We run handling and seam-finishing cells in our own plants and on customers' floors, and we are paid by the part. Our own fitters mend the machines. We need a six-axis industrial robot arm that stands on the floor and works all round its base, near as well as far. It runs two shifts a day at 5 to 45 °C, in coolant mist and on floors that are hosed down. Any motor must come off without another joint being opened. The control cabinet is separate and not part of this order.

Each arm comes with our seam-tracing tool: an 18 mm rod across the flange axis, 72 mm ahead of the flange face, with a 200 mm guard disc and a 40 mm grip to carry it by.

The maker is a mid-sized machine builder. It has machining, grinding, sheet-metal, welding, paint and assembly halls, and the usual foundries, forges, moulders, platers, gear cutters and electronics firms nearby.

| Need | Target or limit |
|---|---|
| Volume | 1,200 a year |
| Payload, tool included | 12 kg, centred up to 120 mm ahead of the flange face and 100 mm off its axis |
| Reach, first axis to wrist centre | 1,813 mm |
| Turn about the base | full circle, no blind sector |
| Speed | main axes at least 150°/s, wrist axes at least 350°/s |
| Repeatability | ±0.05 mm |
| Mass with tool | at most 290 kg |
| Plinth | foot within 450 x 450 mm, connectors may overhang; four M16 anchors on a 300 mm square, two 12 mm pins at ±(119, 159) mm |
| Tool flange | ISO 9409-1-50-7-M6 |
| Protection, supply | IP65; 400 V three-phase |
| End stops, three main axes | stop the stretched, loaded arm at full speed |
| Motor types to stock | at most 4 |
| Price without cabinet | €24,000 |

---

**What hangs on the shoulder**

I start with the reach. The shoulder axis A2 stands 160 mm out from the vertical axis A1. The link arm is 780 mm long, and the wrist centre lies 860 mm ahead of the elbow and 150 mm above it: 160 + 780 + √(860² + 150²) = 1,813 mm. A 980 mm link with a 655 mm forearm reaches as far. But with the elbow folded to 85° its wrist stays about 400 mm from the shoulder axis, where mine comes within about 230. The work close to the base decides it.

The worst case for A2 is everything stretched level. The payload's centre, with its offset, is then 1.94 m out: 12 × 9.81 × 1.94 = 228 N m. My mass estimates are 33 kg for the link with what is bolted to it, 30 for the elbow and its drives, and 13 for forearm and wrist. At 0.39, 0.80 and 1.48 m they add 126, 235 and 189 N m, so A2 holds about 780 N m.

A spring or gas balancer would allow a smaller drive, but it is one more thing to buy and mend. Instead I take a 2.5 kW motor of 9 N m, a 20:34 gear pair and an 81:1 cycloidal reducer, 138:1 in all. At 85% efficiency that gives 1,050 N m, and the reducer is good for 1,200. There is no balancer.

At the elbow, A3 holds about 226 N m: 137 from the payload and 89 from the forearm. A 1.5 kW motor on the axis with a 121:1 reducer is rated at 430.

**A full turn, with cables up the middle**

A1 lifts no weight; its torque only swings the arm's inertia. A motor on its axis would be simplest, but it would push the cables outside, where a full turn winds them round the base. So I use a hollow 30:1 reducer and set the same 2.5 kW motor 125 mm off the axis, on gears of 20 and 80 teeth. The ratio is 120:1 and the rating 900 N m. A steel tube with a 52 mm bore carries twelve cables and an earth lead. From the grip above it to a clip in the base, about 0.95 m of harness lies free in a loop, so ±187° twists it by about 200° a metre.

A fixed stop can't allow a full circle, because the dog under the column alone takes up 34°. So the dog pushes a slider along a track in the base. The slider swings 31° each way before it meets a polyurethane buffer, and the axis gets ±185° plus 2° of overrun. I estimate 870 J for this stop, taken in 70 mm with about 35 kN. A2 gets a steel block with two buffers, and A3 a wedge with two pads.

**Three drives through one forearm**

With motors at the wrist, A5 and A6 would put 4.7 kg at 1.65 m from the shoulder, or 76 N m, and thicken the hand. I put all three wrist motors behind the elbow. Belts drive three concentric shafts of 28, 20 and 10 mm.

Long shafts whirl. The 20 mm shaft, 13.2 mm in the bore, turns at 5,733 rpm. On its end bearings alone, with the inner shaft's weight, it would whirl at about 3,600; a bearing at mid-forearm raises that to about 11,700. The 10 mm shaft would whirl at about 1,600 rpm and runs at 5,250. Two bronze bushes inside the 20 mm shaft cut its span in three and lift the limit to about 14,000.

Strain-wave units of 80:1, 80:1 and 50:1 sit at the joints. The offset payload asks A5 for 12 × 9.81 × √(0.273² + 0.1²) = 34 N m. Its rating is 44, which leaves 10 for the hand's own weight (6.5 kg even at the flange face). A4 sees the same 34 against 63, and A6 sees 12 against 21.

The forearm turns on two angular-contact bearings, back to back on a steel post, with load lines 117 mm apart. A thin steel diaphragm passes torque but gives way in tilt, so the A4 unit's output carries hardly any bending. The bearings' aluminium seats are bored 0.06 mm under size: a 100 mm seat opens about 0.05 mm more than steel over 50 K.

A fork at the wrist would need a second bearing and a wider hand. I carry the hand on one side, on the A5 unit's crossed-roller bearing. The A6 drive passes through that unit to a belt under a cover with two screws.

**Iron below, aluminium above**

Base and column are ductile iron. They are stiff and cheap, and their weight loads no shoulder. The castings beyond are A356 aluminium. The link and elbow castings hold about 24 kg of it by my estimate; in iron they would add 40 kg and take the arm to 298, over the limit.

At 1,200 a year I sand-cast all the large housings and machine little more than their seats and holes. Dies for hollow pieces this long would not pay back, and milling them from solid would spend the price on chips. Sand casting asks for about 1.5° of draft, cores with wide openings and even walls.

The spur gears are hobbed from 16MnCr5 and case-hardened. Pulleys are turned, flat covers and brackets laser-cut, gaskets die-cut. The 20 mm shaft is sawn from ground hollow shafting.

Motors, reducers, bearings, belts, mitre gears and seals are bought. The three wrist motors are alike, though A6 could do with a smaller one: that buys one spare fewer.

The tool is a welded aluminium plate, disc and boss with a steel rod pressed in, about 2.7 kg.

**Closing it up**

A slit rubber grip seals the cables where they enter the column. The floor cover has an O-ring, the connector lid and the hand's belt cover have foam, the elbow's hatch takes sealant, and the gear rooms have lip seals. A 40 mm conduit carries the harness from shoulder to link arm and from there to the elbow.

The column goes into the base with its reducer already bolted on, and nine M12 screws hold it from below. Link, elbow, forearm, shafts and wrist follow outward, then the belts and wrist motors.

For repair, the motors of A1 to A3 come off their pilots, those of A2 and A3 once the oil is drained and the arm is propped, because each brake leaves with its motor. Each wrist motor draws out to the rear with its pulley, once the hand is supported. A hatch in the elbow's side gives access to the belts.

**Against the brief**

- Payload: met by calculation for holding it at every axis; the closest is A5, 34 N m plus the hand against 44. The torque to accelerate it is still to be worked out.
- Reach: met, 1,813 mm.
- Full circle: met, 370°.
- Speed: met. The slowest main axis is A2 at 175°/s against 150 (motor 4,016 rpm of 4,500), the slowest wrist axes 430°/s against 350 (5,733 of 6,000). A grease limit of 5,600 rpm, usual for a reducer of A4's size, would hold that axis to 420°/s.
- Repeatability: to be tested. The A1 gear pair has 0.1 mm of backlash at 100 mm radius. Through 30:1 that is 0.066 mm at the flange, 1.97 m out, when a point is approached from opposite sides. Approached from one side it drops out. The lost motion of reducers, belts and mitre gears must be added before release.
- Mass: met, 258 kg with the tool by summed weights, against 290.
- Plinth: met, foot 390 x 370 mm with the given holes; the connector's levers reach 277 mm behind A1.
- Flange and 400 V supply: met, seven M6 threads on a 50 mm circle, and 400 V motors.
- IP65, 5 to 45 °C and wear over two shifts: to be tested. First the orders must name the motors' protection class and output seals for the A5 and A6 units, and bearing and belt lives need a sum.
- End stops: not yet met on A2, to be tested on A1 and A3. The buffers of A1 to A3 must be replaced after a full-speed hit. A2's are sized for 440 J, but stretched level to the rear the arm brings about 460, and its weight adds 125 over their 20 mm. Buffers and block must be made stronger.
- Motor types: met, three.
- Motor exchange: met, with oil to drain on A2 and A3, and the arm or hand propped.
- Tool: met, 18 mm rod 72 mm ahead of the flange face, 200 mm disc, 40 mm grip.
- Volume: 1,200 a year suits the chosen processes.
- Price: not costed; parts and hours must be priced against €24,000 before release. Sand castings, no balancer, shared motors and laser-cut sheet serve it.

Some weak spots stay open. The controller must cancel the coupling between the wrist axes. The mid-forearm bearing is only a push fit on its shaft, where it can creep and wear; it needs a tolerance ring or retaining compound. Short casting edges and the mouths of small holes come sharp from the machines, and fitters would cut their hands on them. So the drawings must call for every edge and hole mouth within reach to be deburred, at the cost of some handwork on each arm. The model shows them as they are before that.

design.py (build123d, millimetres) builds the pieces and their assembly, and ends with product, the parts list, where each made piece names the folder of its shop programs. Its other words: bodies: what moves as one, the first standing still; joins: how the copies of a body hold; joints: a tree, each at 0 in the pose drawn; stops: copies that meet at the end of a range; couples: gears, screws, belts and cables; followers: pushed along until they touch; cables: drawn only; order: each copy with the way it comes from, and how far; show: about six seconds of the product at work; stands: false if it is held, hung or bolted down; mounted: what a wall, door or bench holds; pushed: stays until it is moved on; yearly: how many are made in a year; spec: the ratings, loads, sizes and flows of such a product; drives: what moves each axis; tools: tool points with their payload. Part 1 of 6:

FILE: design.py
"""Six-axis industrial robot arm, 12 kg payload, 1813 mm reach, with a user's disc-and-rod tool."""

import functools
import math
from typing import NamedTuple

from build123d import *


# ---- Axes
A2_OUT, A2_UP, LINK, A4_UP, FOREARM, HAND = 160, 520, 780, 150, 860, 153
POSE = {"a1": 74.5, "a2": -21, "a3": 38, "a4": -21, "a5": 0, "a6": 7}  # from link arm upright, forearm level
TRAVEL = {"a1": (-185, 185), "a2": (-95, 155), "a3": (-228, 85), "a4": (-350, 350), "a5": (-130, 130), "a6": (-350, 350)}
OVERRUN = 2  # degrees from the end of a range to its buffer, at most; A4 and A6 have nothing to run into

# ---- Shop standards
LEAD = 0.5  # lead-in chamfer
EDGE = 0.3  # cut edges that a hand meets are broken by so much, where the piece is too large to tumble
PLAY = 0.02  # comes off a spigot or shaft that slides in
WIDE_PLAY = 0.15  # comes off a spigot that is over 100 across, or whose seat is milled
GRIP = 0.03  # goes onto a shaft that is pressed in
SLIP = 0.03  # goes onto a pair of reamed holes that two m6 pins enter at once: E7
TIGHT = 0.01  # comes off the seat of a bearing that is pressed in: M7
CUP_TIGHT = 0.02  # comes off the seat of a drawn cup needle bearing, which only its fit holds: N6
HOT_TIGHT = 0.06  # comes off an aluminium seat whose bearing must still be tight at 70 C: R6; its play is set by a shim after pressing
DRAFT = math.tan(math.radians(1.5))  # on the castings' walls
PITCH = {3: 0.5, 4: 0.7, 5: 0.8, 6: 1, 8: 1.25, 10: 1.5, 12: 1.75, 16: 2}
CORE_DRILL = {3: 2.5, 4: 3.3, 5: 4.2, 6: 5, 8: 6.8, 10: 8.5, 12: 10.2, 16: 14}
CLEARANCE = {3: 3.4, 4: 4.5, 5: 5.5, 6: 6.6, 8: 9, 10: 11, 12: 13.5, 16: 17.5}
HEAD = {3: (5.5, 2.5), 4: (7, 3), 5: (8.5, 4), 6: (10, 5), 8: (13, 6), 10: (16, 8), 12: (18, 10), 16: (24, 14)}  # across, key
WASHERS = {4: (9, 0.8), 5: (10, 1), 6: (12, 1.6), 10: (20, 2.5), 12: (24, 3)}  # hardened and captive: across, thick
NUTS = {5: (8, 4.7), 10: (16, 8.4)}  # ISO 4032: across flats, high
KEY = {10: (3, 1.8, 1.4), 14: (5, 3, 2.3), 19: (6, 3.5, 2.8), 20: (3, 1.8, 1.4)}  # DIN 6885 by shaft: width, depth in shaft, in hub; the 20 is hollow
KEY_L, BACKLASH = 10, 0.05  # backlash comes off each gear's teeth
SHIM_T, SHIMS = 0.5, {10: 16, 20: 26, 30: 42, 70: 76}  # bore and outside; the fitter picks each from 0.1 to 1 in steps of 0.02
PLUG_D, PLUG_PITCH, PLUG_L, PLUG_COLLAR = 10, 1, 8, 14  # DIN 908 M10x1
DOWEL_D, DOWEL_L, PIN_D, PIN_L = 6, 12, 10, 20  # the thick pins clock the main joints
DIAMOND_HEADS = {PIN_D: (0.06, 2.5), DOWEL_D: (PLAY, 1.5)}  # of a pin beside a spigot: what comes off its head, and the width of its two lands
MARK_D, MARK_DEPTH = 4, 4  # mastering: a gauge's two pins enter a hole on each side of a joint when it stands at zero
MARK_FLAT_Y, MARK_FLAT_H, MARK_FLAT_R = -159, 8, 8  # the base's mastering hole starts on a milled flat
MOTOR_CORD, MOTOR_STEP = 1.5, (4, 1.2)  # the O-ring under a motor's flange; its step is so much wider than its bore, and so deep
LUG_T, LUG_W, LUG_END, LUG_TUBE = 1.7, 9.5, 18.25, 5.5  # ring terminal 6 mm2, M5
CLIP_T, CLIP_LINER, CLIP_LEGS, CLIP_REACH = 0.8, 1.5, 1.8, {18: 16, 20: 17, 32: 24, 36: 26}  # P-clip; reach: from the axis of each bundle to the screw
# Cap screws are grade 12.9. Anaerobic sealant locks and seals every thread but those of the earth screws, and every machined joint that has no O-ring or gasket.

# ---- Base
FOOT_HALF, FOOT_REAR, FOOT_T, FOOT_CORNER = 185, 205, 25, 35
ANCHOR_SQUARE, ANCHOR_D, FOOT_PIN_D, FOOT_PIN_AT = 300, 18, 12, (119, 159)
EYE_THREAD, EYES = 12, ((168, 122), (-178, 167))  # on both sides, for the DIN 580 eyebolts of a four-leg sling; each eye turns in a radius of 27
DRUM_R, DRUM_TOP_R, DRUM_H, DRUM_WALL = 180, 175, 250, 12
FLOOR_OPENING, FLOOR_D, FLOOR_T, FLOOR_RECESS, FLOOR_CIRCLE = 284, 340, 3, 9, 324  # the cover under the foot
FLOOR_RING, FLOOR_GROOVE = (300, 3), (4, 2.3)  # bore and cord; width and depth
NECK_HALF, NECK_H, BOX_HALF, BOX_DEPTH, BOX_H = 128, 246, 136, 30, 262
WINDOW_HALF, WINDOW_Z = 108, (42, 236)
DECK_Z, DECK_LOW, DECK_T, DECK_SEAT_R, DECK_RIB = 165, 142, 16, 106, 8
DECK_UNDER_Z, DECK_UNDER_R, PILOT_DEPTH = 144, (40, 91), 6  # a faced ring under the deck; the seats of the reducers' pilots
DRAIN_ANGLE, DRAIN_Z, OIL_WAY_D, WEEP_ANGLE, WEEP_D = 260, 152.5, 6, 240, 8  # oil and wash water run out at the side
BREATHER_Z, BREATHER_WAY_D = 16, 5  # vents and drains the cable room, just over its floor
BASE_EARTH_R, BASE_EARTH_ANGLES, LOOP_R, LOOP_Z, BASE_CLIP_ANGLE, BASE_CLIP_Z = 52, (140, 220), 111, 50, 215, 112  # the harness's loop
LID_T, LID_HALF, LID_Z, LID_EDGE = 4, 130, (20, 258), 7
GASKET_T, GASKET_GAP, GASKET_W = 6, 4, 8  # foam in a recess, so that the lid seats on metal
MOTOR_SOCKET_AT, MOTOR_SOCKET_CUT, MOTOR_SOCKET_HOLES = (15, 200), (92, 36), (103, 32)  # heavy-duty connector, size 16B
DATA_SOCKET_AT, DATA_SOCKET_CUT, DATA_SOCKET_HOLES = (-75, 150), 20, 19.8  # M23 flange socket
EARTH_AT, LID_EARTH_AT = (100, 228), (98, 176)
BOARD_SIZE, BOARD_T, BOARD_AT, BOARD_HOLES, BOARD_LIFT = (160, 80), 1.6, (0, 86), (150, 70), 8
CABLE_TUBE_D, CABLE_TUBE_BORE, CABLE_TUBE_FLANGE, CABLE_TUBE_Z = 60, 52, 80, (154, 309)
POWER_D, RESOLVER_D, EARTH_D = {"a1": 9, "a2": 9, "a3": 8, "a4": 7, "a5": 7, "a6": 7}, 5.5, 4
CABLE_GRIP_D, CABLE_GRIP_T, CABLE_RINGS, CABLE_SLIT = 58, 12, (13, 20), 0.25
GRIP_SEAT_Z, GRIP_SEAT_R, GRIP_LEDGE_R = (316, 326), 28, 25  # bored in the column
GRIP_BOSS_R, GRIP_EARS = 38, (25, 24)  # the ears' distance from the axis and their radius
GRIP_CLAMP, GRIP_CLAMP_T, GRIP_CLAMP_BORE, GRIP_SCREWS = (57, 88), 4, 49, (28, 70)
CABLE_PINCH = 0.5  # comes off the grip's holes; its rim's oversize shuts the slits

# ---- End stop of A1, in the base's well. A dog under the reducer pushes a slider along a track to a buffer, which gives more than a turn
DOG_R, DOG_T, DOG_ANGLE, DOG_HALF = (134.5, 157.5), 25, 67.5, 17  # each half is in degrees
SLIDER_HALF, SLIDER_PLAY, SLIDER_TOP, TOOTH_HALF, TOOTH_TOP = 14.5, 0.3, 207, 7, 220
TRACK_R, TRACK_Z, TRACK_WALL, TRACK_END = (141, 161), (166, 204), 6, 12  # the last in degrees
TRACK_UNDERCUT = (2, 6)  # in the inner wall, for the lip that keeps the slider down: depth, height
A1_BUFFER_R, A1_BUFFER_Z, A1_BUFFER_ARC = (142, 162), (165, 205), 55
TRACK_ANGLE, SLIDER_SWING = DOG_ANGLE + 180, TRAVEL["a1"][1] + OVERRUN + DOG_HALF + TOOTH_HALF - 180
TRACK_HALF = SLIDER_SWING + SLIDER_HALF
A1_BUFFER_ANGLES = [TRACK_ANGLE + s * (TRACK_HALF + A1_BUFFER_ARC / 2) for s in (-1, 1)]

# ---- Column
PLATE_R, PLATE_Z, PLATE_EDGE_Z, PLATE_TOP_Z, SCALLOP_Z, SCALLOP_D = 172, 255, 303, 312, 278, 20
PLATE_BEVEL, PLATE_TOP_R = 4, 36
A1_MODULE, A1_PINION, A1_GEAR, A1_GEAR_Z, A1_FACE = 2.5, 20, 80, 272, 20
A1_MOTOR_ANGLE, PEDESTAL_Z, PEDESTAL_HALF = 137.5, 425, 58
PEDESTAL_FEED_Y = 16  # the sloping wall is thick up to here, and feeds the pedestal's top as it freezes
A1_CENTRES = A1_MODULE * (A1_PINION + A1_GEAR) / 2
A1_MOTOR_X, A1_MOTOR_Y = (A1_CENTRES * f(math.radians(A1_MOTOR_ANGLE)) for f in (math.cos, math.sin))
CHAMBER_TOP, TUBE_SEAL = 298, (60, 80, 8)
A1_BEARING_Z = 312  # a bearing close to the long pinion's teeth keeps their force off the motor's shaft
BARREL_R, A2_SEAT_Y, A2_MOTOR_Y, UPRIGHT_X = 126, -38, 44, (40, 152)
BARREL_SEAM, BARREL_RAMP = (10, 1), (90, 87)  # y and height of the seam's step; where the ramp from the pad runs out, from A2
A2_MODULE, A2_PINION, A2_GEAR, A2_FACE = 2, 20, 34, 18
A2_MOTOR_X = A2_OUT - A2_MODULE * (A2_PINION + A2_GEAR) / 2
A2_BACK_WALL, A2_BOSS_H, A2_BOSS_R = 20, 4, (10, 7)  # bosses in the gear chamber keep the motor's two inner threads blind; radii at root and top
LUG_FLANKS, LUG_R = (9, -19), 125  # degrees from the link arm's middle, and the radius at which its lug meets the buffers of A2
STOP_ANGLES = (TRAVEL["a2"][1] + OVERRUN + LUG_FLANKS[0], 360 + TRAVEL["a2"][0] - OVERRUN + LUG_FLANKS[1])
STOP_ANGLE, STOP_MITRE = sum(STOP_ANGLES) / 2, (STOP_ANGLES[1] - STOP_ANGLES[0]) / 2
STOP_R, STOP_FOOT, STOP_HALF, STOP_H, STOP_LIP = 142, 40, 62, 75, (104, 42)  # the block that carries both buffers; its lip, over the reducer's screws, begins at this radius and height
STOP_SCREW, STOP_PITCH, STOP_PIN_PITCH, STOP_PAD, STOP_BUFFER_H = 16, 40, 20, (88, 44), 59
A2_BUFFER, A5_BUFFER = (40, 40, 8, 12), (20, 8, 6, 8)  # polyurethane: diameter, height, stud and its length
FINGER_T, FINGER_W, FINGER_X, FINGER_TOP, FINGER_TIP, FINGER_FOOT = 15, 16, 230, 341, 266, (310, 368)
SHOULDER_HOSE_AT, SHOULDER_PAD_Z, SHOULDER_PAD_END, BRACKET_T, BRACKET_W = (18, -150, 348), 308, -100, 4, 52
SHOULDER_SCREWS = [(-15, 28), (15, 28)]  # of the hose bracket, from its back; their threads lie over the thick rim of the A1 gear chamber
EARTH_PAD_Z, EARTH_PAD_END = 312, -54
HOSE_D, FITTING_D, FITTING_L, FITTING_T, FITTING_BORE, FITTING_HOLES = 40, 50, 30, 6, 34, 41

# ---- Link arm: height above A2, inner face, outer edge
LINK_ROWS = [(-112, -108, -156), (0, -113, -186), (130, -131, -218), (260, -148, -234), (400, -160, -241), (550, -160, -236), (680, -150, -216), (780, -137, -186), (872, -135, -150)]
LINK_WAY = [(30, 56, -128, -182), (130, 82, -143, -211), (260, 80, -159, -227), (400, 76, -171, -234), (550, 72, -171, -229), (680, 66, -161, -209), (755, 40, -155, -190)]  # height, half width, inner, outer
LINK_LOW_R, LINK_TOP_R, LINK_CROWN, LINK_BEVEL = 98, 77, 12, (11, 12)
LINK_WAY_CROWN = 6  # the way follows the crowned face, so that the walls are even and freeze together
LOW_POCKET_R, TOP_POCKET_R, HUB_FLOOR = 77, 58, 20
LINK_LUG, LINK_HEEL_HALF = (104, 146, -81, -119, -138), 10  # from, to; tip, neck and root
ELBOW_STOP_BOSS_X, ELBOW_STOP_BOSS_Z = (-78, 3), (632, 712)

# ---- End stop of A3, on the link arm. The elbow's lug meets a buffer on either flank of a wedge, one of them before the wrist can reach the column
ELBOW_LUG_X, ELBOW_LUG_HALF, ELBOW_LUG_Y, ELBOW_ROOT_HALF = (91, 122), 17, (-108, -76), 24  # y: its tip, and where it begins to flare
A3_OVERRUN, A3_BUFFER, A3_BUFFER_R = 1, (30, 32, 20), 106  # polyurethane: along the lug, high, thick
ELBOW_STOP_ANGLE, ELBOW_STOP_HALF = 180 + sum(TRAVEL["a3"]) / 2, 180 - (TRAVEL["a3"][1] - TRAVEL["a3"][0]) / 2 - A3_OVERRUN
ELBOW_STOP_FOOT, ELBOW_STOP_T = [(92, 29), (134, 40), (145, 30)], 17  # out from A3, half width
WEDGE_R, WEDGE_H, BUTTRESS_H = (100, 131), 52, 40
ELBOW_STOP_SCREWS, ELBOW_STOP_PINS = [(103, 20), (128, 26)], (101, 129)

# ---- Arm housing, about the A4 line: x, half width, top edge, ridge, lower corner, waist (y, z), keel
ARM_ROWS = [(-66, 74, 28, 42, -44, (38, -64), -118), (20, 70, 42, 60, -46, (38, -70), -122), (130, 63, 48, 64, -46, (36, -68), -104), (256, 56, 48, 64, -38, (34, -54), -63), (296, 55, 30, 60, -24, (34, -47), -59)]
ARM_REAR, ARM_FRONT, ARM_NOSE_R, ARM_WALL, MOTOR_PLATE_T = ARM_ROWS[0][0], 306, 64, 8, 12
ARM_PADS_X, ARM_PAD, ARM_PAD_Z = (20, 168), (22, 56), 67
ARM_PAD_UNDER, FEED_RIB_HALF = 48, 10  # a rib under the ridge feeds the front pad from the nose as the casting freezes
NOTCH_X, NOTCH_W, NOTCH_FLOOR = (256, 290), 24, 50
SIDE_NOTCH_X, SIDE_NOTCH_W = (258, 287), 24
ELBOW_R, A3_SEAT_Y, A3_MOTOR_Y = 88, -61, 38
ELBOW_HOSE_AT, ELBOW_FOOT, ELBOW_FOOT_HALF = (244, -84, -71), 40, 20  # so far out, the conduit passes the link arm at both ends of A3's range
ARM_ROOM_END = NOTCH_X[0] - 10
HATCH_AT, HATCH_SIZE, HATCH_RIM, HATCH_Y, HATCH_T = (-24, -8), (56, 44), 11, 75, 3  # to fit and tension the belts
WRIST_MOTOR_R, WRIST_MOTOR_DIP, A5_MOTOR_DROP = 40, 15, 75  # the third motor
WRIST_MOTOR_Y, WRIST_MOTOR_Z = WRIST_MOTOR_R * math.cos(math.radians(WRIST_MOTOR_DIP)), -WRIST_MOTOR_R * math.sin(math.radians(WRIST_MOTOR_DIP))
WRIST_MOTORS = [(WRIST_MOTOR_Y, WRIST_MOTOR_Z), (0, -A5_MOTOR_DROP), (-WRIST_MOTOR_Y, WRIST_MOTOR_Z)]  # A4, A5, A6
MOTOR_FACE_X = ARM_REAR - MOTOR_PLATE_T

# ---- Wrist drive train, along the A4 line
BELT_PITCH, BELT_W, PULLEY_TEETH, A4_TEETH, PULLEY_FACE, PULLEY_RIM_T, PULLEY_NOSE = 5, 9, 20, 24, 11.5, 1.5, 3  # HTD 5M
PULLEY_RIMS, PITCH_LINE, BELT_BACK = {PULLEY_TEETH: 36, A4_TEETH: 41}, 0.57, 1.17  # the pitch line lies so far over the tips, and the back over it
GROOVE_W, GROOVE_DEPTH, TOOTH_TIP_R = 3.2, 2.2, 0.5  # HTD 5M: the round tips clear the roots of the belt's teeth
A6_BELT_X, A5_BELT_X, A4_BELT_X, HUB_START, SHAFT_PULLEY_HUB = -59, -35, -10.25, 3, 9.5
BELT_SHIFT = 0.75  # each motor slides so far each way on thin screws, which tensions its belt; the belts' room is dry
CARRIER_T, CARRIER_BOSS_L, CARRIER_WAIST, CARRIER_HEAD = 5, 6, (28, 34), (41, 11)  # under the A4 and A5 motors: bore and outside; diameter and length
CARRIER_ACCESS_D, CARRIED_SHOULDER = 5, (28, 1.5)  # for the pulley's set screw; the pulley's shoulder behind its bearing: diameter and length
A4_BEARING_X, A4_BEARING_WEB = 12.5, (8, 28)
A4_SHAFT_D, A4_SHAFT_SEAT, A4_SHAFT_BORE, A4_COUPLING_T = 28, 25, 21, 8
LARGE_MITRE, LONG_MITRE, SMALL_MITRE = (1.25, 28, 5, 20, 29, 29.5), (1.25, 28, 5, 20, 29, 51), (1, 24, 5, 10, 19, 22)  # module, teeth, face, bore, hub, apex to the back of its shim
MITRE_KEY_Z = {LARGE_MITRE: 24, LONG_MITRE: 45, SMALL_MITRE: 16}  # from the apex
THRUST_D, THRUST_T, END_PLAY = 18, 5.5, 0.05  # a thrust ball bearing in the wrist's grease locates the A6 shaft on the end of the A5 shaft
WAVE_SPRING_D, WAVE_SPRING_L = 14, (5, 2.5)  # free and fitted: with 45 N it keeps the thrust bearing shut
A5_SHAFT_D, A5_SHAFT_BORE = 20, 13.2
CIRCLIP_T, CIRCLIP_GROOVE, RING_GROOVE, SHAFT_GROOVE = 1.2, (31.4, 1.3), (33.7, 1.3), (19, 1.3)  # DIN 472 for bores of 30 and 32, DIN 471 for a 20 shaft
TAIL_SEAT_L = 7  # the A5 shaft's pulley holds the rear bearing of the A6 shaft
A5_SHAFT_X = (A5_BELT_X - PULLEY_FACE / 2 + TAIL_SEAT_L + 0.5, FOREARM - SMALL_MITRE[5] - THRUST_T)
A6_SHAFT_D, A6_SHAFT_X = 10, (-64, FOREARM - 9)
BUSH_D, BUSH_L, BUSHES, SPACER_WALL = 13, 16, 2, 1  # they cut the A6 shaft's span in three, so that it whirls at 14,000 rpm; it runs at 5,250
BEARINGS = {"6004": (20, 42, 12), "6005": (25, 47, 12), "6008": (40, 68, 15), "6200": (10, 30, 9), "6804": (20, 32, 7), "6805": (25, 37, 7), "6900": (10, 22, 6), "63800": (10, 19, 7),
            "71814": (70, 90, 10), "71816": (80, 100, 10)}
ANGULAR = ("71814", "71816")  # the others are deep groove bearings with rubber seals
RIBBED = ("6008", "6805", "6900", *ANGULAR)  # the balls locate one of their rings
NEEDLES = {"HK1012-RS": (10, 14, 12), "HK2016-2RS": (20, 26, 16)}
NECK_SEAL, CROSS_SEAL, STUB_SEAL, SLEEVE_RING = (20, 30, 7), (12, 18, 3), (12, 30, 7), (38, 2)  # they keep the grease of the mitre gears in

# ---- Forearm tubes, along the A4 line
REAR_TUBE = [(307.5, 66), (320, 66), (323, 64), (414.5, 60)]  # x, radius
A4_MAIN_X = {"71816": 343, "71814": 388}  # back to back and preloaded, on a post of the arm housing, they carry the forearm
A4_SEAL, A4_SEAL_X, SKIRT_DRAIN_D, SKIRT_DRAIN_ANGLES = (90, 110, 8), 334, 4, (-10, -80)
BEARING_POST_BORE, BEARING_POST_FLANGE = (74, 54), 18
POST_CAP, POST_CAP_T, POST_CAP_PILOT, POST_CAP_CIRCLE = (51, 76), 6, 3, 62  # bore and outside
DRIVE_TUBE, DRIVE_FLANGE, DRIVE_PILOT = (38, 42), (70, 10), (46, 4)  # bore and outside; diameter and length
DRIVE_HUB, DRIVE_HUB_L, DRIVE_HUB_CIRCLE = (25, 49), 16, 37  # bore and outside
DIAPHRAGM_X, DIAPHRAGM_T, DIAPHRAGM_FREE_D = 418, 1, 91
RING_X, RING_R, RING_SPIGOT, RING_RECESS = (415, 447), (60, 58.5), (114, 44, 4), 13  # the spigots of the rear tube and of the ring, and their length
FORE_TUBE = [(447, 58), (602, 46.5), (630, 46.5), (655, 52), (668, 52), (676, 49), (690, 49), (693, 60), (704, 60)]
TUBE_WEB, TUBE_WALL, FLAT_R, FLAT_X, SEAM = 11, 7, 43, 658, (1, 2)
SLEEVE_D, SLEEVE_T, TUBE_PLUG_X = 76, 8, 360

# ---- Wrist, about the wrist centre: x, half width, half height, shift toward the cap
NECK_ROWS = [(-142, 59, 59, 0), (-131, 56.5, 56.5, 0), (-116, 49, 49, 0), (-95, 44, 41, 3), (-72, 41, 33, 6), (-50, 41, 26.5, 8), (-30, 41, 26, 8)]
BELL_X = FORE_TUBE[-1][0] - FOREARM
WRIST_R, WRIST_Y, A5_SEAT_Y, CAP_Y, CAP_R, CAP_SPIGOT, CAP_CIRCLE = (50, 59), (-52, 55), -30, 79, 57, 80, 96
BELL_DIMPLE, BELL_THREADS = (-139, 74, 22), (-128, 10)  # start, distance from the axis, radius; x, and y to each side
SCOOP_AT, SCOOP_R, SCOOP_L, SCOOP_TILT, NECK_BLEND = (0, 23, 53.5), (11, 4), 34, 5, 6  # the teardrop round the barrel's plug
CASE_R, CASE_CENTRES, CASE_Y, CASE_FLOOR, CASE_POCKET_R = 43, 90, (-56, -72), -62, 21
COVER_EDGE, COVER_RIDGE, COVER_ROOM, COVER_SCREWS = -84, -89, -83, (45, 30)
NOSE_ROWS = [(62, 23), (103, 42), (120, 42)]  # x, radius of the A6 housing
HAND_BEARING_Y, HAND_BELT_Y = -59, -72
COVER_GASKET_R, COVER_GASKET_T, COVER_GASKET_GAP = 41, 1.5, 1
CAP_RING, CAP_GROOVE = (77, 2), (76.9, -5.6, -2.9)  # bore and cord; diameter, from, to
GUSSET = [(-58, 52.5, 112, 41), (-34, 63, 110, 20)]  # carries the A6 housing's load into the rails of the belt's case: y, from, to, half height
A5_BUFFER_X, A5_BUFFER_SINK, A6_PLUG_X = 90, 3, 96
IDLER_AT, IDLER_TILT, IDLER_ARM, IDLER_TRAVEL = (56, 9.2), 12, 33.5, (-1, 2)  # x, z; the slide's slant; to its screw; it takes up 3.5 of the hand's belt
ROLLER_D, ROLLER_W, ROLLER_SHOULDER = 32, 11, 17  # as large as the pulleys, and wider than the belt
IDLER_SLIDE_W, IDLER_SLIDE_T, IDLER_PIN_L, IDLER_ROOM_Y = 17, 4, 14, -79
FLANGE_D, FLANGE_T, FLANGE_BORE, FLANGE_CIRCLE = 63, 12, 31.5, 50  # ISO 9409-1-50-7-M6

# ---- Tool, about the flange's face
TOOL_PLATE_T, TOOL_PLATE_R, TOOL_PLATE_HALF, DISC_Z, DISC_T, DISC_D, DISC_CENTRE = 15, 50, 60, 105, 10, 200, -5
ROD_D, ROD_X, ROD_Z, GRIP_D, GRIP_Z = 18, 72, (-107, 165), 40, (-257, -67)
ROD_PRESS, BOSS_D, BOSS_L = 0.05, 36, 15  # a boss under the disc lengthens the rod's seat


class Motor(NamedTuple):
    """A flange servo motor with brake and resolver."""
    side: float
    length: float
    flange: float
    pilot: float
    ring: float  # bore of the O-ring round the pilot
    circle: float
    screw: int
    shaft: int
    reach: float
    plug: float
    plug_shift: float
    seal: tuple = ()  # on a shaft that stands in oil


class Cycloid(NamedTuple):
    """A cycloidal reducer; heights run from the seat of its case toward the carrier's face."""
    body: float
    spigot: float
    flange: float
    flange_t: float
    face: float
    carrier: float
    pilot: float
    case_bolts: tuple  # circle, count, thread
    carrier_bolts: tuple
    shaft: float
    ratio: int


MAIN_MOTOR = Motor(110, 212, 13, 95, 95, 130, 8, 19, 40, 26, 18, (20, 30, 7))
ELBOW_MOTOR = Motor(96, 150, 10, 80, 80, 100, 6, 19, 40, 24, 16, (20, 30, 7))
WRIST_MOTOR = Motor(62, 160, 8, 50, 52, 70, 5, 14, 30, 13, 0)
A1_UNIT = Cycloid(264, 8, 312, 22, 90, 200, 120, (292, 16, 10), (160, 9, 12), 86, 30)
A2_UNIT = Cycloid(196, 24, 238, 29, 62, 152, 90, (217, 16, 10), (122, 12, 12), 30, 81)
A3_UNIT = Cycloid(140, 8, 176, 41, 67, 104, 56, (159, 16, 8), (82, 8, 10), 28, 121)
A2_FACE_Y, A3_FACE_Y = A2_SEAT_Y - A2_UNIT.face, A3_SEAT_Y - A3_UNIT.face
A3_SPLINE, A3_SPLINE_L = (1.25, 14), 20  # module, teeth

# Strain-wave units
A4_OD, A4_FLANGE_T, A4_CIRCLE, A4_BODY, A4_DEPTH, A4_FACE_Z, A4_LENGTH, A4_BORE = 115, 9, 102, 90, 27.5, 21, 55.5, 29
A4_INPUT, A4_OUT_D, A4_OUT_CIRCLE, A4_IN_D, A4_IN_CIRCLE, A4_RATIO = 35, 76, 57, 42, 35.5, 80
A5_OD, A5_RING_T, A5_CIRCLE, A5_OUT_D, A5_OUT_CIRCLE, A5_FACE_Z, A5_PILOT, A5_RATIO = 90, 16, 80, 64, 48, 24, 36, 80
A5_BOSS, A5_PILOT_L = (66, 9.5), 4.5  # the boss holds the circular spline of a size 20 cup set, 33.5 long
A6_OD, A6_FLANGE_T, A6_CIRCLE, A6_PILOT, A6_PILOT_L, A6_OUT_D, A6_OUT_CIRCLE, A6_RATIO = 82, 20, 71, 56, 7, 54, 44, 50
A4_INPUT_X = ARM_FRONT + A4_FACE_Z + 1 - A4_LENGTH
A5_FACE_Y, A6_SEAT_X = A5_SEAT_Y - A5_FACE_Z, NOSE_ROWS[-1][0]

ORIGIN, PX, NX, PY, NY, PZ, NZ = (0, 0, 0), (1, 0, 0), (-1, 0, 0), (0, 1, 0), (0, -1, 0), (0, 0, 1), (0, 0, -1)


# ---- Sketches and features that many pieces share

def frame(origin, z, x=None):
    """A plane at origin whose normal is z."""
    return Plane(origin, x_dir=x or (PZ if abs(Vector(z).X) > 0.5 else PX), z_dir=z)


def polar(r, degrees):
    return r * math.cos(math.radians(degrees)), r * math.sin(math.radians(degrees))


def ring_of(plane, circle, count, start=0.0):
    return [plane.from_local_coords(polar(circle / 2, start + 360 * k / count)) for k in range(count)]


def corners(points):
    """A closed outline whose points (u, v, size) become chamfers."""
    out = []
    for before, p, after in zip(points[-1:] + points[:-1], points, points[1:] + points[:1]):
        for q in (before, after) if len(p) > 2 else (p,):
            part = p[2] / math.dist(p[:2], q[:2]) if len(p) > 2 else 0
            out.append((p[0] + (q[0] - p[0]) * part, p[1] + (q[1] - p[1]) * part))
    return out


def outline(plane, points, radius=0):
    """A flat face through points, with round corners."""
    face = Face(Wire.make_polygon([(*p, 0) for p in points]))
    return (face.fillet_2d(radius, face.vertices()) if radius else face).moved(plane.location)


def box_outline(plane, u, v, radius=0):
    return outline(plane, [(u[0], v[0]), (u[1], v[0]), (u[1], v[1]), (u[0], v[1])], radius)


def half_section(points):
    """The sketch (radius, height) of a piece that is turned about z."""
    return outline(Plane.XZ, corners(points))


def turned(points, plane=Plane.XY):
    return Solid.revolve(half_section(points), 360, Axis.Z).moved(plane.location)


def barrel(rows, plane=Plane.XY):
    """A solid through rows (height, radius)."""
    return turned([(0, rows[0][0]), *((r, h) for h, r in rows), (0, rows[-1][0])], plane)


def sleeve(bore, outside, low, high, edge=0):
    edge = (edge,) if edge else ()
    return [(bore / 2, low), (outside / 2, low, *edge), (outside / 2, high, *edge), (bore / 2, high)]


def lofted(faces, ruled=True):
    return Solid.make_loft([f.outer_wire() for f in faces], ruled)


def block(x, y, z):
    return Solid.make_box(x[1] - x[0], y[1] - y[0], z[1] - z[0], Plane((x[0], y[0], z[0])))


def sector(radii, heights, middle, half):
    """A piece of a ring about z, so many degrees each way from middle."""
    return Solid.revolve(half_section(sleeve(2 * radii[0], 2 * radii[1], *heights)), 2 * half, Axis.Z).rotate(Axis.Z, middle - half)


def arc_outline(radii, half, z=0):
    """A flat piece of a ring, so many degrees each way from +x."""
    inner, outer = ([(*polar(r, s * half), z) for s in (-1, 0, 1)] for r in radii)
    return Face(Wire([Edge.make_three_point_arc(*outer), Edge.make_line(outer[2], inner[2]), Edge.make_three_point_arc(*inner[::-1]), Edge.make_line(inner[0], outer[0])]))


def rectangle_of(centre, size):
    return [(centre[0] + u * size[0] / 2, centre[1] + v * size[1] / 2) for u in (-1, 1) for v in (-1, 1)]


def span(centre, size):
    return [(c - s / 2, c + s / 2) for c, s in zip(centre, size)]


def across_x(x):
    """Sketch coordinates are y, z."""
    return frame((x, 0, 0), PX, PY)


def across_y(y):
    """Sketch coordinates are x, z."""
    return frame((0, y, 0), NY, PX)


def tapered_slot(plane, a, ra, b, rb):
    """The outline round two circles that lie on the plane's second axis, at a and b."""
    s = (ra - rb) / (b - a)
    c = math.sqrt(1 - s * s)
    p, q = (ra * c, a + ra * s), (rb * c, b + rb * s)
    p2, q2, way = (-p[0], p[1]), (-q[0], q[1]), math.copysign(1, b - a)
    edges = [Edge.make_line(p, q), Edge.make_three_point_arc(q, (0, b + way * rb), q2), Edge.make_line(q2, p2), Edge.make_three_point_arc(p2, (0, a - way * ra), p)]
    return Face(Wire(edges)).moved(plane.location)


def blended(body, other, radius):
    """Two solids joined, with a fillet where they meet."""
    both = body.fuse(other).solid()
    return both.fillet(radius, new_edges(body, other, combined=both))


class Holes(NamedTuple):
    """Holes that enter at points along way. thread: its length; sink: counterbore (diameter, depth); lead: chamfer."""
    at: list
    way: tuple
    d: float
    depth: float
    thread: float = 0
    through: bool = False
    sink: tuple = ()
    lead: float = 0
    pitch: float = 0
    flat: bool = False
    reamed: bool = False
    point: float = 140


def tapped(at, way, size, length, through=False):
    return Holes(at, way, size, length + (0 if through else 3 * PITCH[size]), length, through)


def clear(at, way, size, depth, sink=0):
    return Holes(at, way, CLEARANCE[size], depth, through=True, sink=(HEAD[size][0] + (1 if size < 8 else 2), sink) if sink else ())


def seat(at, way, d, depth, lead=LEAD):
    """A flat-bottomed bore."""
    return Holes([Vector(at)], way, d, depth, lead=lead, flat=True)


def motor_step(planes, motor):
    return Holes([p.origin for p in planes], tuple(planes[0].z_dir), motor.ring + MOTOR_STEP[0], MOTOR_STEP[1], flat=True)


def motor_pilot(planes, d, depth=6, through=False):
    return Holes([p.offset(MOTOR_STEP[1]).origin for p in planes], tuple(planes[0].z_dir), d, depth - MOTOR_STEP[1], through=through, lead=0.3, flat=True)


def terminal_threads(*planes):
    """For the M5 screws of earth leads or cable clips, which stand on the planes."""
    return tapped([p.origin for p in planes], tuple(-planes[0].z_dir), 5, 8)


def pin_holes(at, way, grip=GRIP):
    """A pin is pressed home in one piece, and slides into its mate."""
    return Holes(at, way, PIN_D - grip, PIN_L / 2 + (0 if grip > 0 else 0.5), lead=0.3, reamed=True)


def carrier_pin(plane, u):
    """Where the pin stands that clocks a reducer's carrier, between two of its screws."""
    return ring_of(plane, u.carrier_bolts[0], 1, 180 / u.carrier_bolts[1])


def mark(at, way, depth=MARK_DEPTH):
    """One of a joint's two mastering holes."""
    return Holes([Vector(at) - Vector(way) * 2], tuple(way), MARK_D, depth + 2, reamed=True, point=118)


def inward_at(r, angle, z):
    """A point on a drum about z, and the way from there to the axis."""
    return [Vector(*polar(r, angle), z)], (*polar(-1, angle), 0)


def dowel_hole(at, way, depth=DOWEL_L / 2 + 1):
    return Holes([Vector(at)], way, DOWEL_D, depth, lead=0.3, flat=True)


def plug_hole(at, way, depth, sink):
    return Holes(at, way, PLUG_D, depth, depth, True, (PLUG_COLLAR + 2, sink), pitch=PLUG_PITCH)


def drill_size(h):
    return h.d if not h.thread else h.d - h.pitch if h.pitch else CORE_DRILL[h.d]


def sink(*sets):
    """Cuts sets of holes out of the part that is being built."""
    for h in sets:
        r, tip = h.d / 2, drill_size(h) / 2
        mouth = [(h.sink[0] / 2, 0), (h.sink[0] / 2, h.sink[1]), (r, h.sink[1])] if h.sink else [(r + h.lead, 0), (r, h.lead)] if h.lead else [(r, 0)]
        if h.through or h.flat:
            floor = [(r, h.depth), (0, h.depth)]
        else:
            floor = ([(r, h.thread), (tip, h.thread)] if h.thread else []) + [(tip, h.depth), (0, h.depth + tip / math.tan(math.radians(h.point / 2)))]
        tool = turned([(0, 0), *mouth, *floor])
        add([tool.moved(frame(p, h.way).location) for p in h.at], mode=Mode.SUBTRACT)


def gear_outline(module, teeth, z=0.0, backlash=BACKLASH, shift=0.0):
    """Involute teeth of 20 degrees, the first on +x."""
    pitch, angle = module * teeth / 2, math.radians(20)
    base, tip, root = pitch * math.cos(angle), pitch + module * (1 + shift), pitch - module * (1.25 - shift)
    involute = lambda r: math.tan(a := math.acos(min(base / r, 1))) - a
    half = lambda r: math.degrees((module * (math.pi / 2 + 2 * shift * math.tan(angle)) - backlash) / (2 * pitch) + involute(pitch) - involute(r))
    foot = root + 0.3 * module
    flank = [(r, half(r) + (r == foot) * math.degrees(0.03 * module / r)) for r in (foot + (tip - foot) * k / 4 for k in range(5))]
    edges, step = [], 360 / teeth
    heel = min(flank[0][1] + math.degrees(0.12 * module / root), step / 2 - 0.2)
    for k in range(teeth):
        up, down = ([polar(r, k * step + s * a) for r, a in flank] for s in (-1, 1))
        start, end, following = polar(root, k * step - heel), polar(root, k * step + heel), polar(root, (k + 1) * step - heel)
        edges += [Edge.make_spline([Vector(p) for p in [start, *up]]), Edge.make_line(up[-1], down[-1]), Edge.make_spline([Vector(p) for p in [*down[::-1], end]]), Edge.make_line(end, following)]
    return Face(Wire(edges)).moved(Pos(0, 0, z))


def cut_teeth(module, teeth, low, high, **form):
    """Leaves gear teeth on the blank that is being built."""
    gaps = Face(Wire.make_circle(module * (teeth / 2 + 3), Plane.XY.offset(low)), [gear_outline(module, teeth, low, **form).outer_wire()])
    extrude(gaps, high - low, dir=PZ, mode=Mode.SUBTRACT)


def cut_keyway(bore, low, high):
    width, _, depth = KEY[bore]
    add(block((0, bore / 2 + depth), (-width / 2, width / 2), (low, high)), mode=Mode.SUBTRACT)


def key_outline(plane, width, length):
    return tapered_slot(plane, -(length - width) / 2, width / 2, (length - width) / 2, width / 2)


def key_seat(shaft, z):
    """The floor of a key seat, on +x."""
    return frame((shaft / 2 - KEY[shaft][1], 0, z), PX, PY)


def cut_key_seats(shaft, *heights):
    for z in heights:
        extrude(key_outline(key_seat(shaft, z), KEY[shaft][0], KEY_L), KEY[shaft][0], dir=PX, mode=Mode.SUBTRACT)


def key_top(shaft):
    return shaft / 2 + KEY[shaft][2] - 0.2


def add_key(shaft, z, length):
    """A key that comes fitted in a bought shaft."""
    floor = key_seat(shaft, z)
    extrude(key_outline(floor, KEY[shaft][0] - PLAY, length), key_top(shaft) - floor.origin.X, dir=PX)


def set_screw_hole(size, hub, bore, z, side=1):
    """Radial, on +x or -x, through one wall of a hub."""
    return Holes([Vector(side * hub / 2, 0, z)], (-side, 0, 0), size, hub / 2 - bore / 4, (hub - bore) / 2, through=True)


# ---- Base

DECK, DECK_UNDER = frame((0, 0, DECK_Z), NZ), frame((0, 0, DECK_UNDER_Z), NZ)
BOX_FACE = across_x(-FOOT_REAR)
FLOOR_SEAT, A1_MARK_X, OIL_WAY_R = frame((0, 0, FLOOR_RECESS), PZ), 69, A1_UNIT.carrier_bolts[0] / 2
BASE_EARTHS = [frame((*polar(BASE_EARTH_R, a), DECK_UNDER_Z), NZ, (*polar(1, a + math.copysign(90, 180 - a)), 0)) for a in BASE_EARTH_ANGLES]
BASE_CLIP = frame((*polar(LOOP_R + CLIP_REACH[32], BASE_CLIP_ANGLE), BASE_CLIP_Z), NZ, (*polar(1, BASE_CLIP_ANGLE), 0))
DRAIN_R, BASE_MARK = DRUM_R - 2.5, Vector(A1_MARK_X, MARK_FLAT_Y, DRUM_H - 10)
MARK_FLAT_ENDS = [BASE_MARK + Vector(x, -MARK_FLAT_R, -MARK_FLAT_H / 2) for x in (-MARK_D, 3 * MARK_D)]
LID_ROWS = (LID_Z[0] + LID_EDGE, sum(LID_Z) / 2, LID_Z[1] - LID_EDGE)
LID_SCREWS = [(s * (LID_HALF - LID_EDGE), z) for s in (-1, 1) for z in LID_ROWS] + [(0, z) for z in LID_ROWS[::2]]
BASE_HOLES = {
    "anchors": Holes(ring_of(Plane.XY, ANCHOR_SQUARE * math.sqrt(2), 4, 45), PZ, ANCHOR_D, FOOT_T, through=True),
    "pins": Holes([Vector(s * FOOT_PIN_AT[0], s * FOOT_PIN_AT[1], 0) for s in (1, -1)], PZ, FOOT_PIN_D, FOOT_T, through=True),
    "eyes": tapped([Vector(x, s * y, 0) for x, y in EYES for s in (1, -1)], PZ, EYE_THREAD, FOOT_T, True),
    "pilot": seat(DECK.origin, NZ, A1_UNIT.pilot, PILOT_DEPTH),
    "tube": seat((0, 0, DECK_Z - PILOT_DEPTH), NZ, CABLE_TUBE_FLANGE, DECK_Z - PILOT_DEPTH - CABLE_TUBE_Z[0]),
    "carrier": clear(ring_of(DECK, *A1_UNIT.carrier_bolts[:2]), NZ, 12, DECK_Z - DECK_UNDER_Z),
    "pin": pin_holes(carrier_pin(DECK, A1_UNIT), NZ),
    "lid": tapped([BOX_FACE.from_local_coords(p) for p in LID_SCREWS], PX, 5, 9),
    "recess": seat(ORIGIN, PZ, FLOOR_D + 2, FLOOR_RECESS, 0),
    "floor": tapped(ring_of(FLOOR_SEAT, FLOOR_CIRCLE, 12, 15), PZ, 5, 8),
    "oil way": Holes([Vector(*polar(OIL_WAY_R, DRAIN_ANGLE), DECK_Z)], NZ, OIL_WAY_D, DECK_Z - DRAIN_Z),  # under that of the reducer's carrier
    "drain": Holes(*inward_at(DRAIN_R, DRAIN_ANGLE, DRAIN_Z), PLUG_D, DRAIN_R - OIL_WAY_R + 4, PLUG_L + 2, pitch=PLUG_PITCH, point=118),
    "well weep": Holes(*inward_at(DRUM_R, WEEP_ANGLE, DECK_Z - 0.5), WEEP_D, DRUM_R - TRACK_R[0] + TRACK_WALL + 2),
    "breather": Holes([Vector(0, -FOOT_HALF, BREATHER_Z)], PY, PLUG_D, PLUG_L + 6, PLUG_L + 2, pitch=PLUG_PITCH, point=118),
    "air way": Holes([Vector(0, -FOOT_HALF, BREATHER_Z)], PY, BREATHER_WAY_D, FOOT_HALF - FLOOR_OPENING / 2 + 2, through=True),
    "mark": mark(BASE_MARK, PY),
    "earth": terminal_threads(*BASE_EARTHS),
    "clip": terminal_threads(BASE_CLIP),
}


def window_outline(plane, margin=0):
    return box_outline(plane, (-WINDOW_HALF - margin, WINDOW_HALF + margin), (WINDOW_Z[0] - margin, WINDOW_Z[1] + margin), 12 + margin)


@functools.cache
def base_body():
    lean = lambda z: DRAFT * z
    foot = lofted([box_outline(Plane.XY.offset(z), (-FOOT_REAR, FOOT_HALF - lean(z)), (lean(z) - FOOT_HALF, FOOT_HALF - lean(z)), FOOT_CORNER) for z in (0, FOOT_T)])
    neck = lofted([box_outline(Plane.XY.offset(z), (10 - FOOT_REAR, -90), (lean(z) - NECK_HALF - 2, NECK_HALF + 2 - lean(z))) for z in (5, NECK_H)])
    rim = lofted([box_outline(Plane.XY.offset(z), (-FOOT_REAR, BOX_DEPTH - FOOT_REAR + 4 - lean(z)), (lean(z) - BOX_HALF - 2, BOX_HALF + 2 - lean(z))) for z in (5, BOX_H)])
    drum = turned([(0, 5), (DRUM_R + 3, 5), (DRUM_R + 3, FOOT_T - 1), (DRUM_R, FOOT_T + 3), (DRUM_TOP_R, DRUM_H, 2), (0, DRUM_H)])
    return foot.fuse(neck, rim, drum).clean()


@functools.cache
def base_room():
    """What the cores leave: the cable room under the deck, the well of the reducer, and the connector box"""
    low, top, under = DRUM_R - DRUM_WALL, DRUM_TOP_R - DRUM_WALL, DECK_Z - 4 - DECK_T + 3
    room = turned([(0, -1), (low, -1), (low, FLOOR_RECESS - 3), (FLOOR_OPENING / 2, FLOOR_RECESS - 3), (FLOOR_OPENING / 2, FOOT_T, 2), (low, FOOT_T, 4), (low - 3, under, 8),
                   (DECK_SEAT_R + 8, under), (DECK_SEAT_R, DECK_LOW), (CABLE_TUBE_D / 2, DECK_LOW, 3), (CABLE_TUBE_D / 2, DECK_Z + 4), (DECK_SEAT_R, DECK_Z + 4),
                   (DECK_SEAT_R + 5, DECK_Z - 4), (top + 1, DECK_Z - 4, 6), (top, DRUM_H + 20), (0, DRUM_H + 20)])
    rib = Solid.extrude(outline(across_y(DECK_RIB / 2), [(98, DECK_Z - 8), (98, DECK_LOW - 8), (low + 4, 80), (low + 4, DECK_Z - 8)]), (0, -DECK_RIB, 0))
    window = Solid.extrude(window_outline(BOX_FACE.offset(-10)), (40, 0, 0)).fuse(Solid.extrude(window_outline(BOX_FACE.offset(-10), GASKET_W + 0.5), (10 + GASKET_GAP, 0, 0)))
    neck = Solid.extrude(outline(across_x(18 - FOOT_REAR), [(9 - NECK_HALF, FOOT_T), (NECK_HALF - 9, FOOT_T), (NECK_HALF - 14, NECK_H - 9), (14 - NECK_HALF, NECK_H - 9)], 10), (75, 0, 0))
    box = window.fuse(neck).cut(barrel([(DECK_LOW - 6, DRUM_R - 3), (DRUM_H, DRUM_TOP_R)]))
    pockets = [sector((TRACK_R[0] - TRACK_WALL - 1, A1_BUFFER_R[1]), (A1_BUFFER_Z[0], DRUM_H), a, A1_BUFFER_ARC / 2) for a in A1_BUFFER_ANGLES]  # open inward, where the buffers bulge
    shelf = sector((TRACK_R[0] - TRACK_WALL, low), (DECK_Z - 8, TRACK_Z[1]), TRACK_ANGLE, TRACK_HALF + A1_BUFFER_ARC + TRACK_END).cut(*pockets, sector(TRACK_R, (TRACK_Z[0], DRUM_H), TRACK_ANGLE, TRACK_HALF + 1))
    drain = block((100, low + 2), (-11, 11), (DECK_LOW - 1, DECK_Z - 1)).rotate(Axis.Z, DRAIN_ANGLE)
    boss = barrel([(BASE_CLIP_Z - under - 2, 10), (0, 8)], BASE_CLIP)
    return room.cut(*[rib.rotate(Axis.Z, a) for a in (0, 60, 120, 240, 300)], shelf, drain).fuse(box).cut(boss).clean()


def make_base():
    with BuildPart() as base:
        add(base_body())
        add(base_room(), mode=Mode.SUBTRACT)
        add(barrel([(DECK_Z, DECK_SEAT_R + 6), (DECK_Z + 6, DECK_SEAT_R + 6)]), mode=Mode.SUBTRACT)
        revolve(half_section(sleeve(*(2 * r for r in DECK_UNDER_R), DECK_LOW - 1, DECK_UNDER_Z)), Axis.Z, mode=Mode.SUBTRACT)
        revolve(half_section(sleeve(sum(FLOOR_RING) - FLOOR_GROOVE[0], sum(FLOOR_RING) + FLOOR_GROOVE[0], FLOOR_RECESS, FLOOR_RECESS + FLOOR_GROOVE[1])), Axis.Z, mode=Mode.SUBTRACT)
        extrude(arc_outline((TRACK_R[0] - TRACK_UNDERCUT[0], TRACK_R[0] + 1), TRACK_HALF + 1, TRACK_Z[0]).rotate(Axis.Z, TRACK_ANGLE), TRACK_UNDERCUT[1], dir=PZ, mode=Mode.SUBTRACT)
        start, end = MARK_FLAT_ENDS
        extrude(tapered_slot(frame(start, PZ, NY), 0, MARK_FLAT_R, end.X - start.X, MARK_FLAT_R), MARK_FLAT_H, dir=PZ, mode=Mode.SUBTRACT)
        sink(*BASE_HOLES.values())
    return base.part


SLIDER_R, SLIDER_H, TOOTH_H = (TRACK_R[0] + SLIDER_PLAY, TRACK_R[1] - SLIDER_PLAY), SLIDER_TOP - TRACK_Z[0], TOOTH_TOP - TRACK_Z[0]
SLIDER_FOOT_R, SLIDER_FOOT_H = (SLIDER_R[0] - TRACK_UNDERCUT[0], SLIDER_R[1]), TRACK_UNDERCUT[1] - SLIDER_PLAY


def make_stop_slider():
    """Greased, it runs in its milled track, whose undercut holds its foot; under load its heel bears on the dog, so it can't tip. Its tooth yields at 190 kN"""
    with BuildPart() as slider:
        extrude(arc_outline(SLIDER_FOOT_R, SLIDER_HALF), SLIDER_FOOT_H, dir=PZ)
        extrude(arc_outline(SLIDER_R, SLIDER_HALF), SLIDER_H, dir=PZ)
        extrude(arc_outline(SLIDER_R, TOOTH_HALF), TOOTH_H, dir=PZ)
    return slider.part


DOG_HOLES = tapped([Vector(*polar(A1_UNIT.case_bolts[0] / 2, s * 180 / A1_UNIT.case_bolts[1]), DOG_T) for s in (1, -1)], NZ, 10, DOG_T, True)


def make_stop_dog():
    """It is the nut of two of the reducer's screws, which shear at 85 kN; a run-in at full speed gives 35"""
    with BuildPart() as dog:
        extrude(arc_outline(DOG_R, DOG_HALF), DOG_T, dir=PZ)
        sink(DOG_HOLES)
    return dog.part


# ---- Rotating column

A2_SEAT, A2_MOTOR_SEAT = frame((A2_OUT, A2_SEAT_Y, A2_UP), NY), frame((A2_MOTOR_X, A2_MOTOR_Y, A2_UP), NY, NX)
A1_MOTOR_SEAT = frame((A1_MOTOR_X, A1_MOTOR_Y, PEDESTAL_Z), NZ, PY)
A1_CASE_SEAT = frame((0, 0, PLATE_Z), NZ)
A1_CASE_START = 180 / A1_UNIT.case_bolts[1]
A1_CASE_BOLTS = ring_of(Plane.XY.offset(SCALLOP_Z), *A1_UNIT.case_bolts[:2], A1_CASE_START)
COLUMN_BOLTS = [p for p in A1_CASE_BOLTS if not (p.X < -20 and p.Y > -40) and not (p.X > 0 and abs(p.Y) < 40)]
# Under pedestal and upright the screws come from below; one place of the sixteen lies under the pinion and stays empty
UNDER_BOLTS = [Vector(p.X, p.Y, PLATE_Z) for p in A1_CASE_BOLTS if p not in COLUMN_BOLTS and math.hypot(p.X - A1_MOTOR_X, p.Y - A1_MOTOR_Y) > 35]
A1_CASE_PIN = Vector(-A1_UNIT.case_bolts[0] / 2, 0, 0)
STOP_SEAT = frame(A2_SEAT.origin, NY, (math.cos(math.radians(STOP_ANGLE)), 0, -math.sin(math.radians(STOP_ANGLE))))  # its y points to the block

STOP_SCREWS, STOP_PINS = [(s * STOP_PITCH / 2, STOP_R) for s in (-1, 1)], [(0, STOP_R + s * STOP_PIN_PITCH / 2) for s in (-1, 1)]
SHOULDER_PAD = [Vector(SHOULDER_HOSE_AT[0] + u, SHOULDER_HOSE_AT[1] + v, SHOULDER_PAD_Z) for u, v in SHOULDER_SCREWS]
BARREL_PAD = frame((A2_OUT + 24, 12, A2_UP + BARREL_R + 3), PZ)
HOSE_PAD = [(-136, 26, SHOULDER_PAD_Z + 2), (0, 30, GRIP_SEAT_Z[1]), (24, 29, GRIP_SEAT_Z[1] - 1)]  # y, half width, top
COLUMN_EARTHS = [frame((SHOULDER_HOSE_AT[0] + 12 * s, (SHOULDER_PAD_END + EARTH_PAD_END) / 2 + 12 * s, EARTH_PAD_Z), PZ, (0, -s, 0)) for s in (-1, 1)]
A1_MARK = Vector(A1_MARK_X, -PLATE_R, 272)
COLUMN_CLIP = frame((A1_MOTOR_X + PEDESTAL_HALF + 4 - DRAFT * 62, 62, PEDESTAL_Z - 23), (1, DRAFT, 0), (-DRAFT, 1, 0))
COLUMN_HOLES = {
    "spigot": seat(A1_CASE_SEAT.origin, PZ, A1_UNIT.body, A1_UNIT.spigot + 1),
    "seal": seat((0, 0, CHAMBER_TOP), PZ, TUBE_SEAL[1], TUBE_SEAL[2] + 0.5),
    "grip": seat((0, 0, GRIP_SEAT_Z[0]), PZ, 2 * GRIP_SEAT_R, GRIP_SEAT_Z[1] - GRIP_SEAT_Z[0], 0),
    "grip clamp": tapped([Vector(*p, GRIP_SEAT_Z[1]) for p in rectangle_of((0, 0), GRIP_SCREWS)], NZ, 5, 9),
    "case": clear(COLUMN_BOLTS, NZ, 10, SCALLOP_Z - PLATE_Z),
    "under": tapped(UNDER_BOLTS, PZ, 10, 19),
    "pin": pin_holes([A1_CASE_PIN + A1_CASE_SEAT.origin], PZ),
    "a1 step": motor_step([A1_MOTOR_SEAT], MAIN_MOTOR),
    "a1 pilot": motor_pilot([A1_MOTOR_SEAT], MAIN_MOTOR.pilot),
    "a1 bearing": seat((A1_MOTOR_X, A1_MOTOR_Y, A1_BEARING_Z + BEARINGS["6008"][2] + 2), NZ, BEARINGS["6008"][1], BEARINGS["6008"][2] + 3),
    "a1 motor": tapped(ring_of(A1_MOTOR_SEAT, MAIN_MOTOR.circle, 4, 45), NZ, 8, 14),
    "a2 spigot": seat(A2_SEAT.origin, PY, A2_UNIT.body, A2_UNIT.spigot + 5),
    "a2 case": tapped(ring_of(A2_SEAT, *A2_UNIT.case_bolts[:2]), PY, 10, 18),
    "stop": tapped([STOP_SEAT.from_local_coords(p) for p in STOP_SCREWS], PY, STOP_SCREW, 21),
    "stop pins": pin_holes([STOP_SEAT.from_local_coords(p) for p in STOP_PINS], PY),
    "a1 mark": mark(A1_MARK, PY),
    "a2 mark": mark((A2_OUT - BARREL_R, -25, A2_UP), PX),
    "a2 step": motor_step([A2_MOTOR_SEAT], MAIN_MOTOR),
    "a2 pilot": motor_pilot([A2_MOTOR_SEAT], MAIN_MOTOR.pilot),
    "a2 motor": tapped(ring_of(A2_MOTOR_SEAT, MAIN_MOTOR.circle, 4, 45), NY, 8, 14),
    "a1 plug": plug_hole([Vector(-62, -82, PLATE_TOP_Z - 3)], NZ, 16, 3.5),
    "a2 plugs": plug_hole([Vector(A2_OUT + 55, A2_MOTOR_Y, A2_UP + z) for z in (60, -60)], NY, 22, 1),
    "finger": tapped([Vector(UPRIGHT_X[1], 0, z) for z in (FINGER_TOP + 8, FINGER_FOOT[1] - 7)], NX, 6, 12),
    "bracket": tapped(SHOULDER_PAD, NZ, 6, 9),
    "pad": tapped([BARREL_PAD.from_local_coords((u, 0)) for u in (-15, 15)], NZ, 6, 8),
    "earth": terminal_threads(*COLUMN_EARTHS),
    "clip": terminal_threads(COLUMN_CLIP),
}


def pedestal_section(y, top, inset=0):
    half, low = PEDESTAL_HALF + 4 - DRAFT * abs(y) - inset, 268 + DRAFT * abs(y) + inset
    return box_outline(across_y(y), (A1_MOTOR_X - half, A1_MOTOR_X + half), (low, top), 8 - inset / 3)


def upright_section(y, inset=0):
    lean = DRAFT * abs(y) + inset
    rear, front = UPRIGHT_X[0] + lean, UPRIGHT_X[1] - lean
    return outline(across_y(y), [(rear, 285), (front, 285), (front, 370 + lean), (front + 55, 420 + lean), (A2_OUT, A2_UP), (rear - 2, 495)], 6)


def stop_pad(*rows):
    """Solid metal for the stop block's threads, through rows (height over its seat, flare)."""
    return lofted([box_outline(STOP_SEAT.offset(z), *span((0, STOP_R), [size + 2 * flare for size in STOP_PAD]), 8) for z, flare in rows])


STOP_PAD_ROWS = ((0, 0), (A2_SEAT_Y, 1), (A2_SEAT_Y - 6, -3))


def grip_boss(low, high):
    """Round the cable grip, with an ear each way for the screws of its clamp."""
    first, second = (Solid.extrude(tapered_slot(Plane.XY.offset(low), 0, GRIP_BOSS_R, s * GRIP_EARS[0], GRIP_EARS[1]), (0, 0, high - low)) for s in (-1, 1))
    return first.fuse(second).clean()


@functools.cache
def column_body():
    plate = barrel([(PLATE_Z, PLATE_R), (PLATE_EDGE_Z - PLATE_BEVEL, PLATE_R), (PLATE_EDGE_Z, PLATE_R - PLATE_BEVEL), (PLATE_TOP_Z, PLATE_TOP_R)])
    shoulder = frame((A2_OUT, 0, A2_UP), PY)
    (seam, step), back = BARREL_SEAM, A2_MOTOR_Y - 10
    drum = barrel([(A2_SEAT_Y, BARREL_R - 1), (0, BARREL_R), (seam, BARREL_R - DRAFT * seam), (seam + 2 * step, BARREL_R - DRAFT * seam - step), (back, BARREL_R - DRAFT * back - step), (A2_MOTOR_Y, BARREL_R - 7)], shoulder)
    upright = lofted([upright_section(y) for y in (A2_SEAT_Y + 4, 0, A2_MOTOR_Y - 4)])
    pedestal = lofted([pedestal_section(-34, PLATE_EDGE_Z), pedestal_section(0, PEDESTAL_Z), pedestal_section(A1_MOTOR_Y + PEDESTAL_HALF, PEDESTAL_Z)])
    boss = grip_boss(PLATE_EDGE_Z, GRIP_SEAT_Z[1])
    (x, _, top), ramp, low = BARREL_PAD.origin, (A2_OUT + BARREL_RAMP[0], A2_UP + BARREL_RAMP[1]), A2_UP + 82
    pad = lofted([outline(across_y(y), [(x - w, low), (ramp[0] - 6, low), (ramp[0] + w - 27, ramp[1]), (x + w, top), (x - w, top)]) for y, w in ((-2, 26), (0, 27), (25, 26))])
    finger_pad = block((UPRIGHT_X[1] - 8, UPRIGHT_X[1]), (-10, 10), (300, FINGER_FOOT[1] + 2))
    lug = lofted([box_outline(across_y(y), *span((A1_MARK.X, A1_MARK.Z), (w, w)), 2) for y, w in ((-140, 18), (A1_MARK.Y, 16))])
    hose_pad = lofted([box_outline(across_y(y), (SHOULDER_HOSE_AT[0] - w, SHOULDER_HOSE_AT[0] + w), (290, top)) for y, w, top in HOSE_PAD])
    return blended(plate, blended(drum, upright, 3), 3).fuse(pedestal, boss, stop_pad(*STOP_PAD_ROWS), pad, finger_pad, lug, hose_pad).clean()
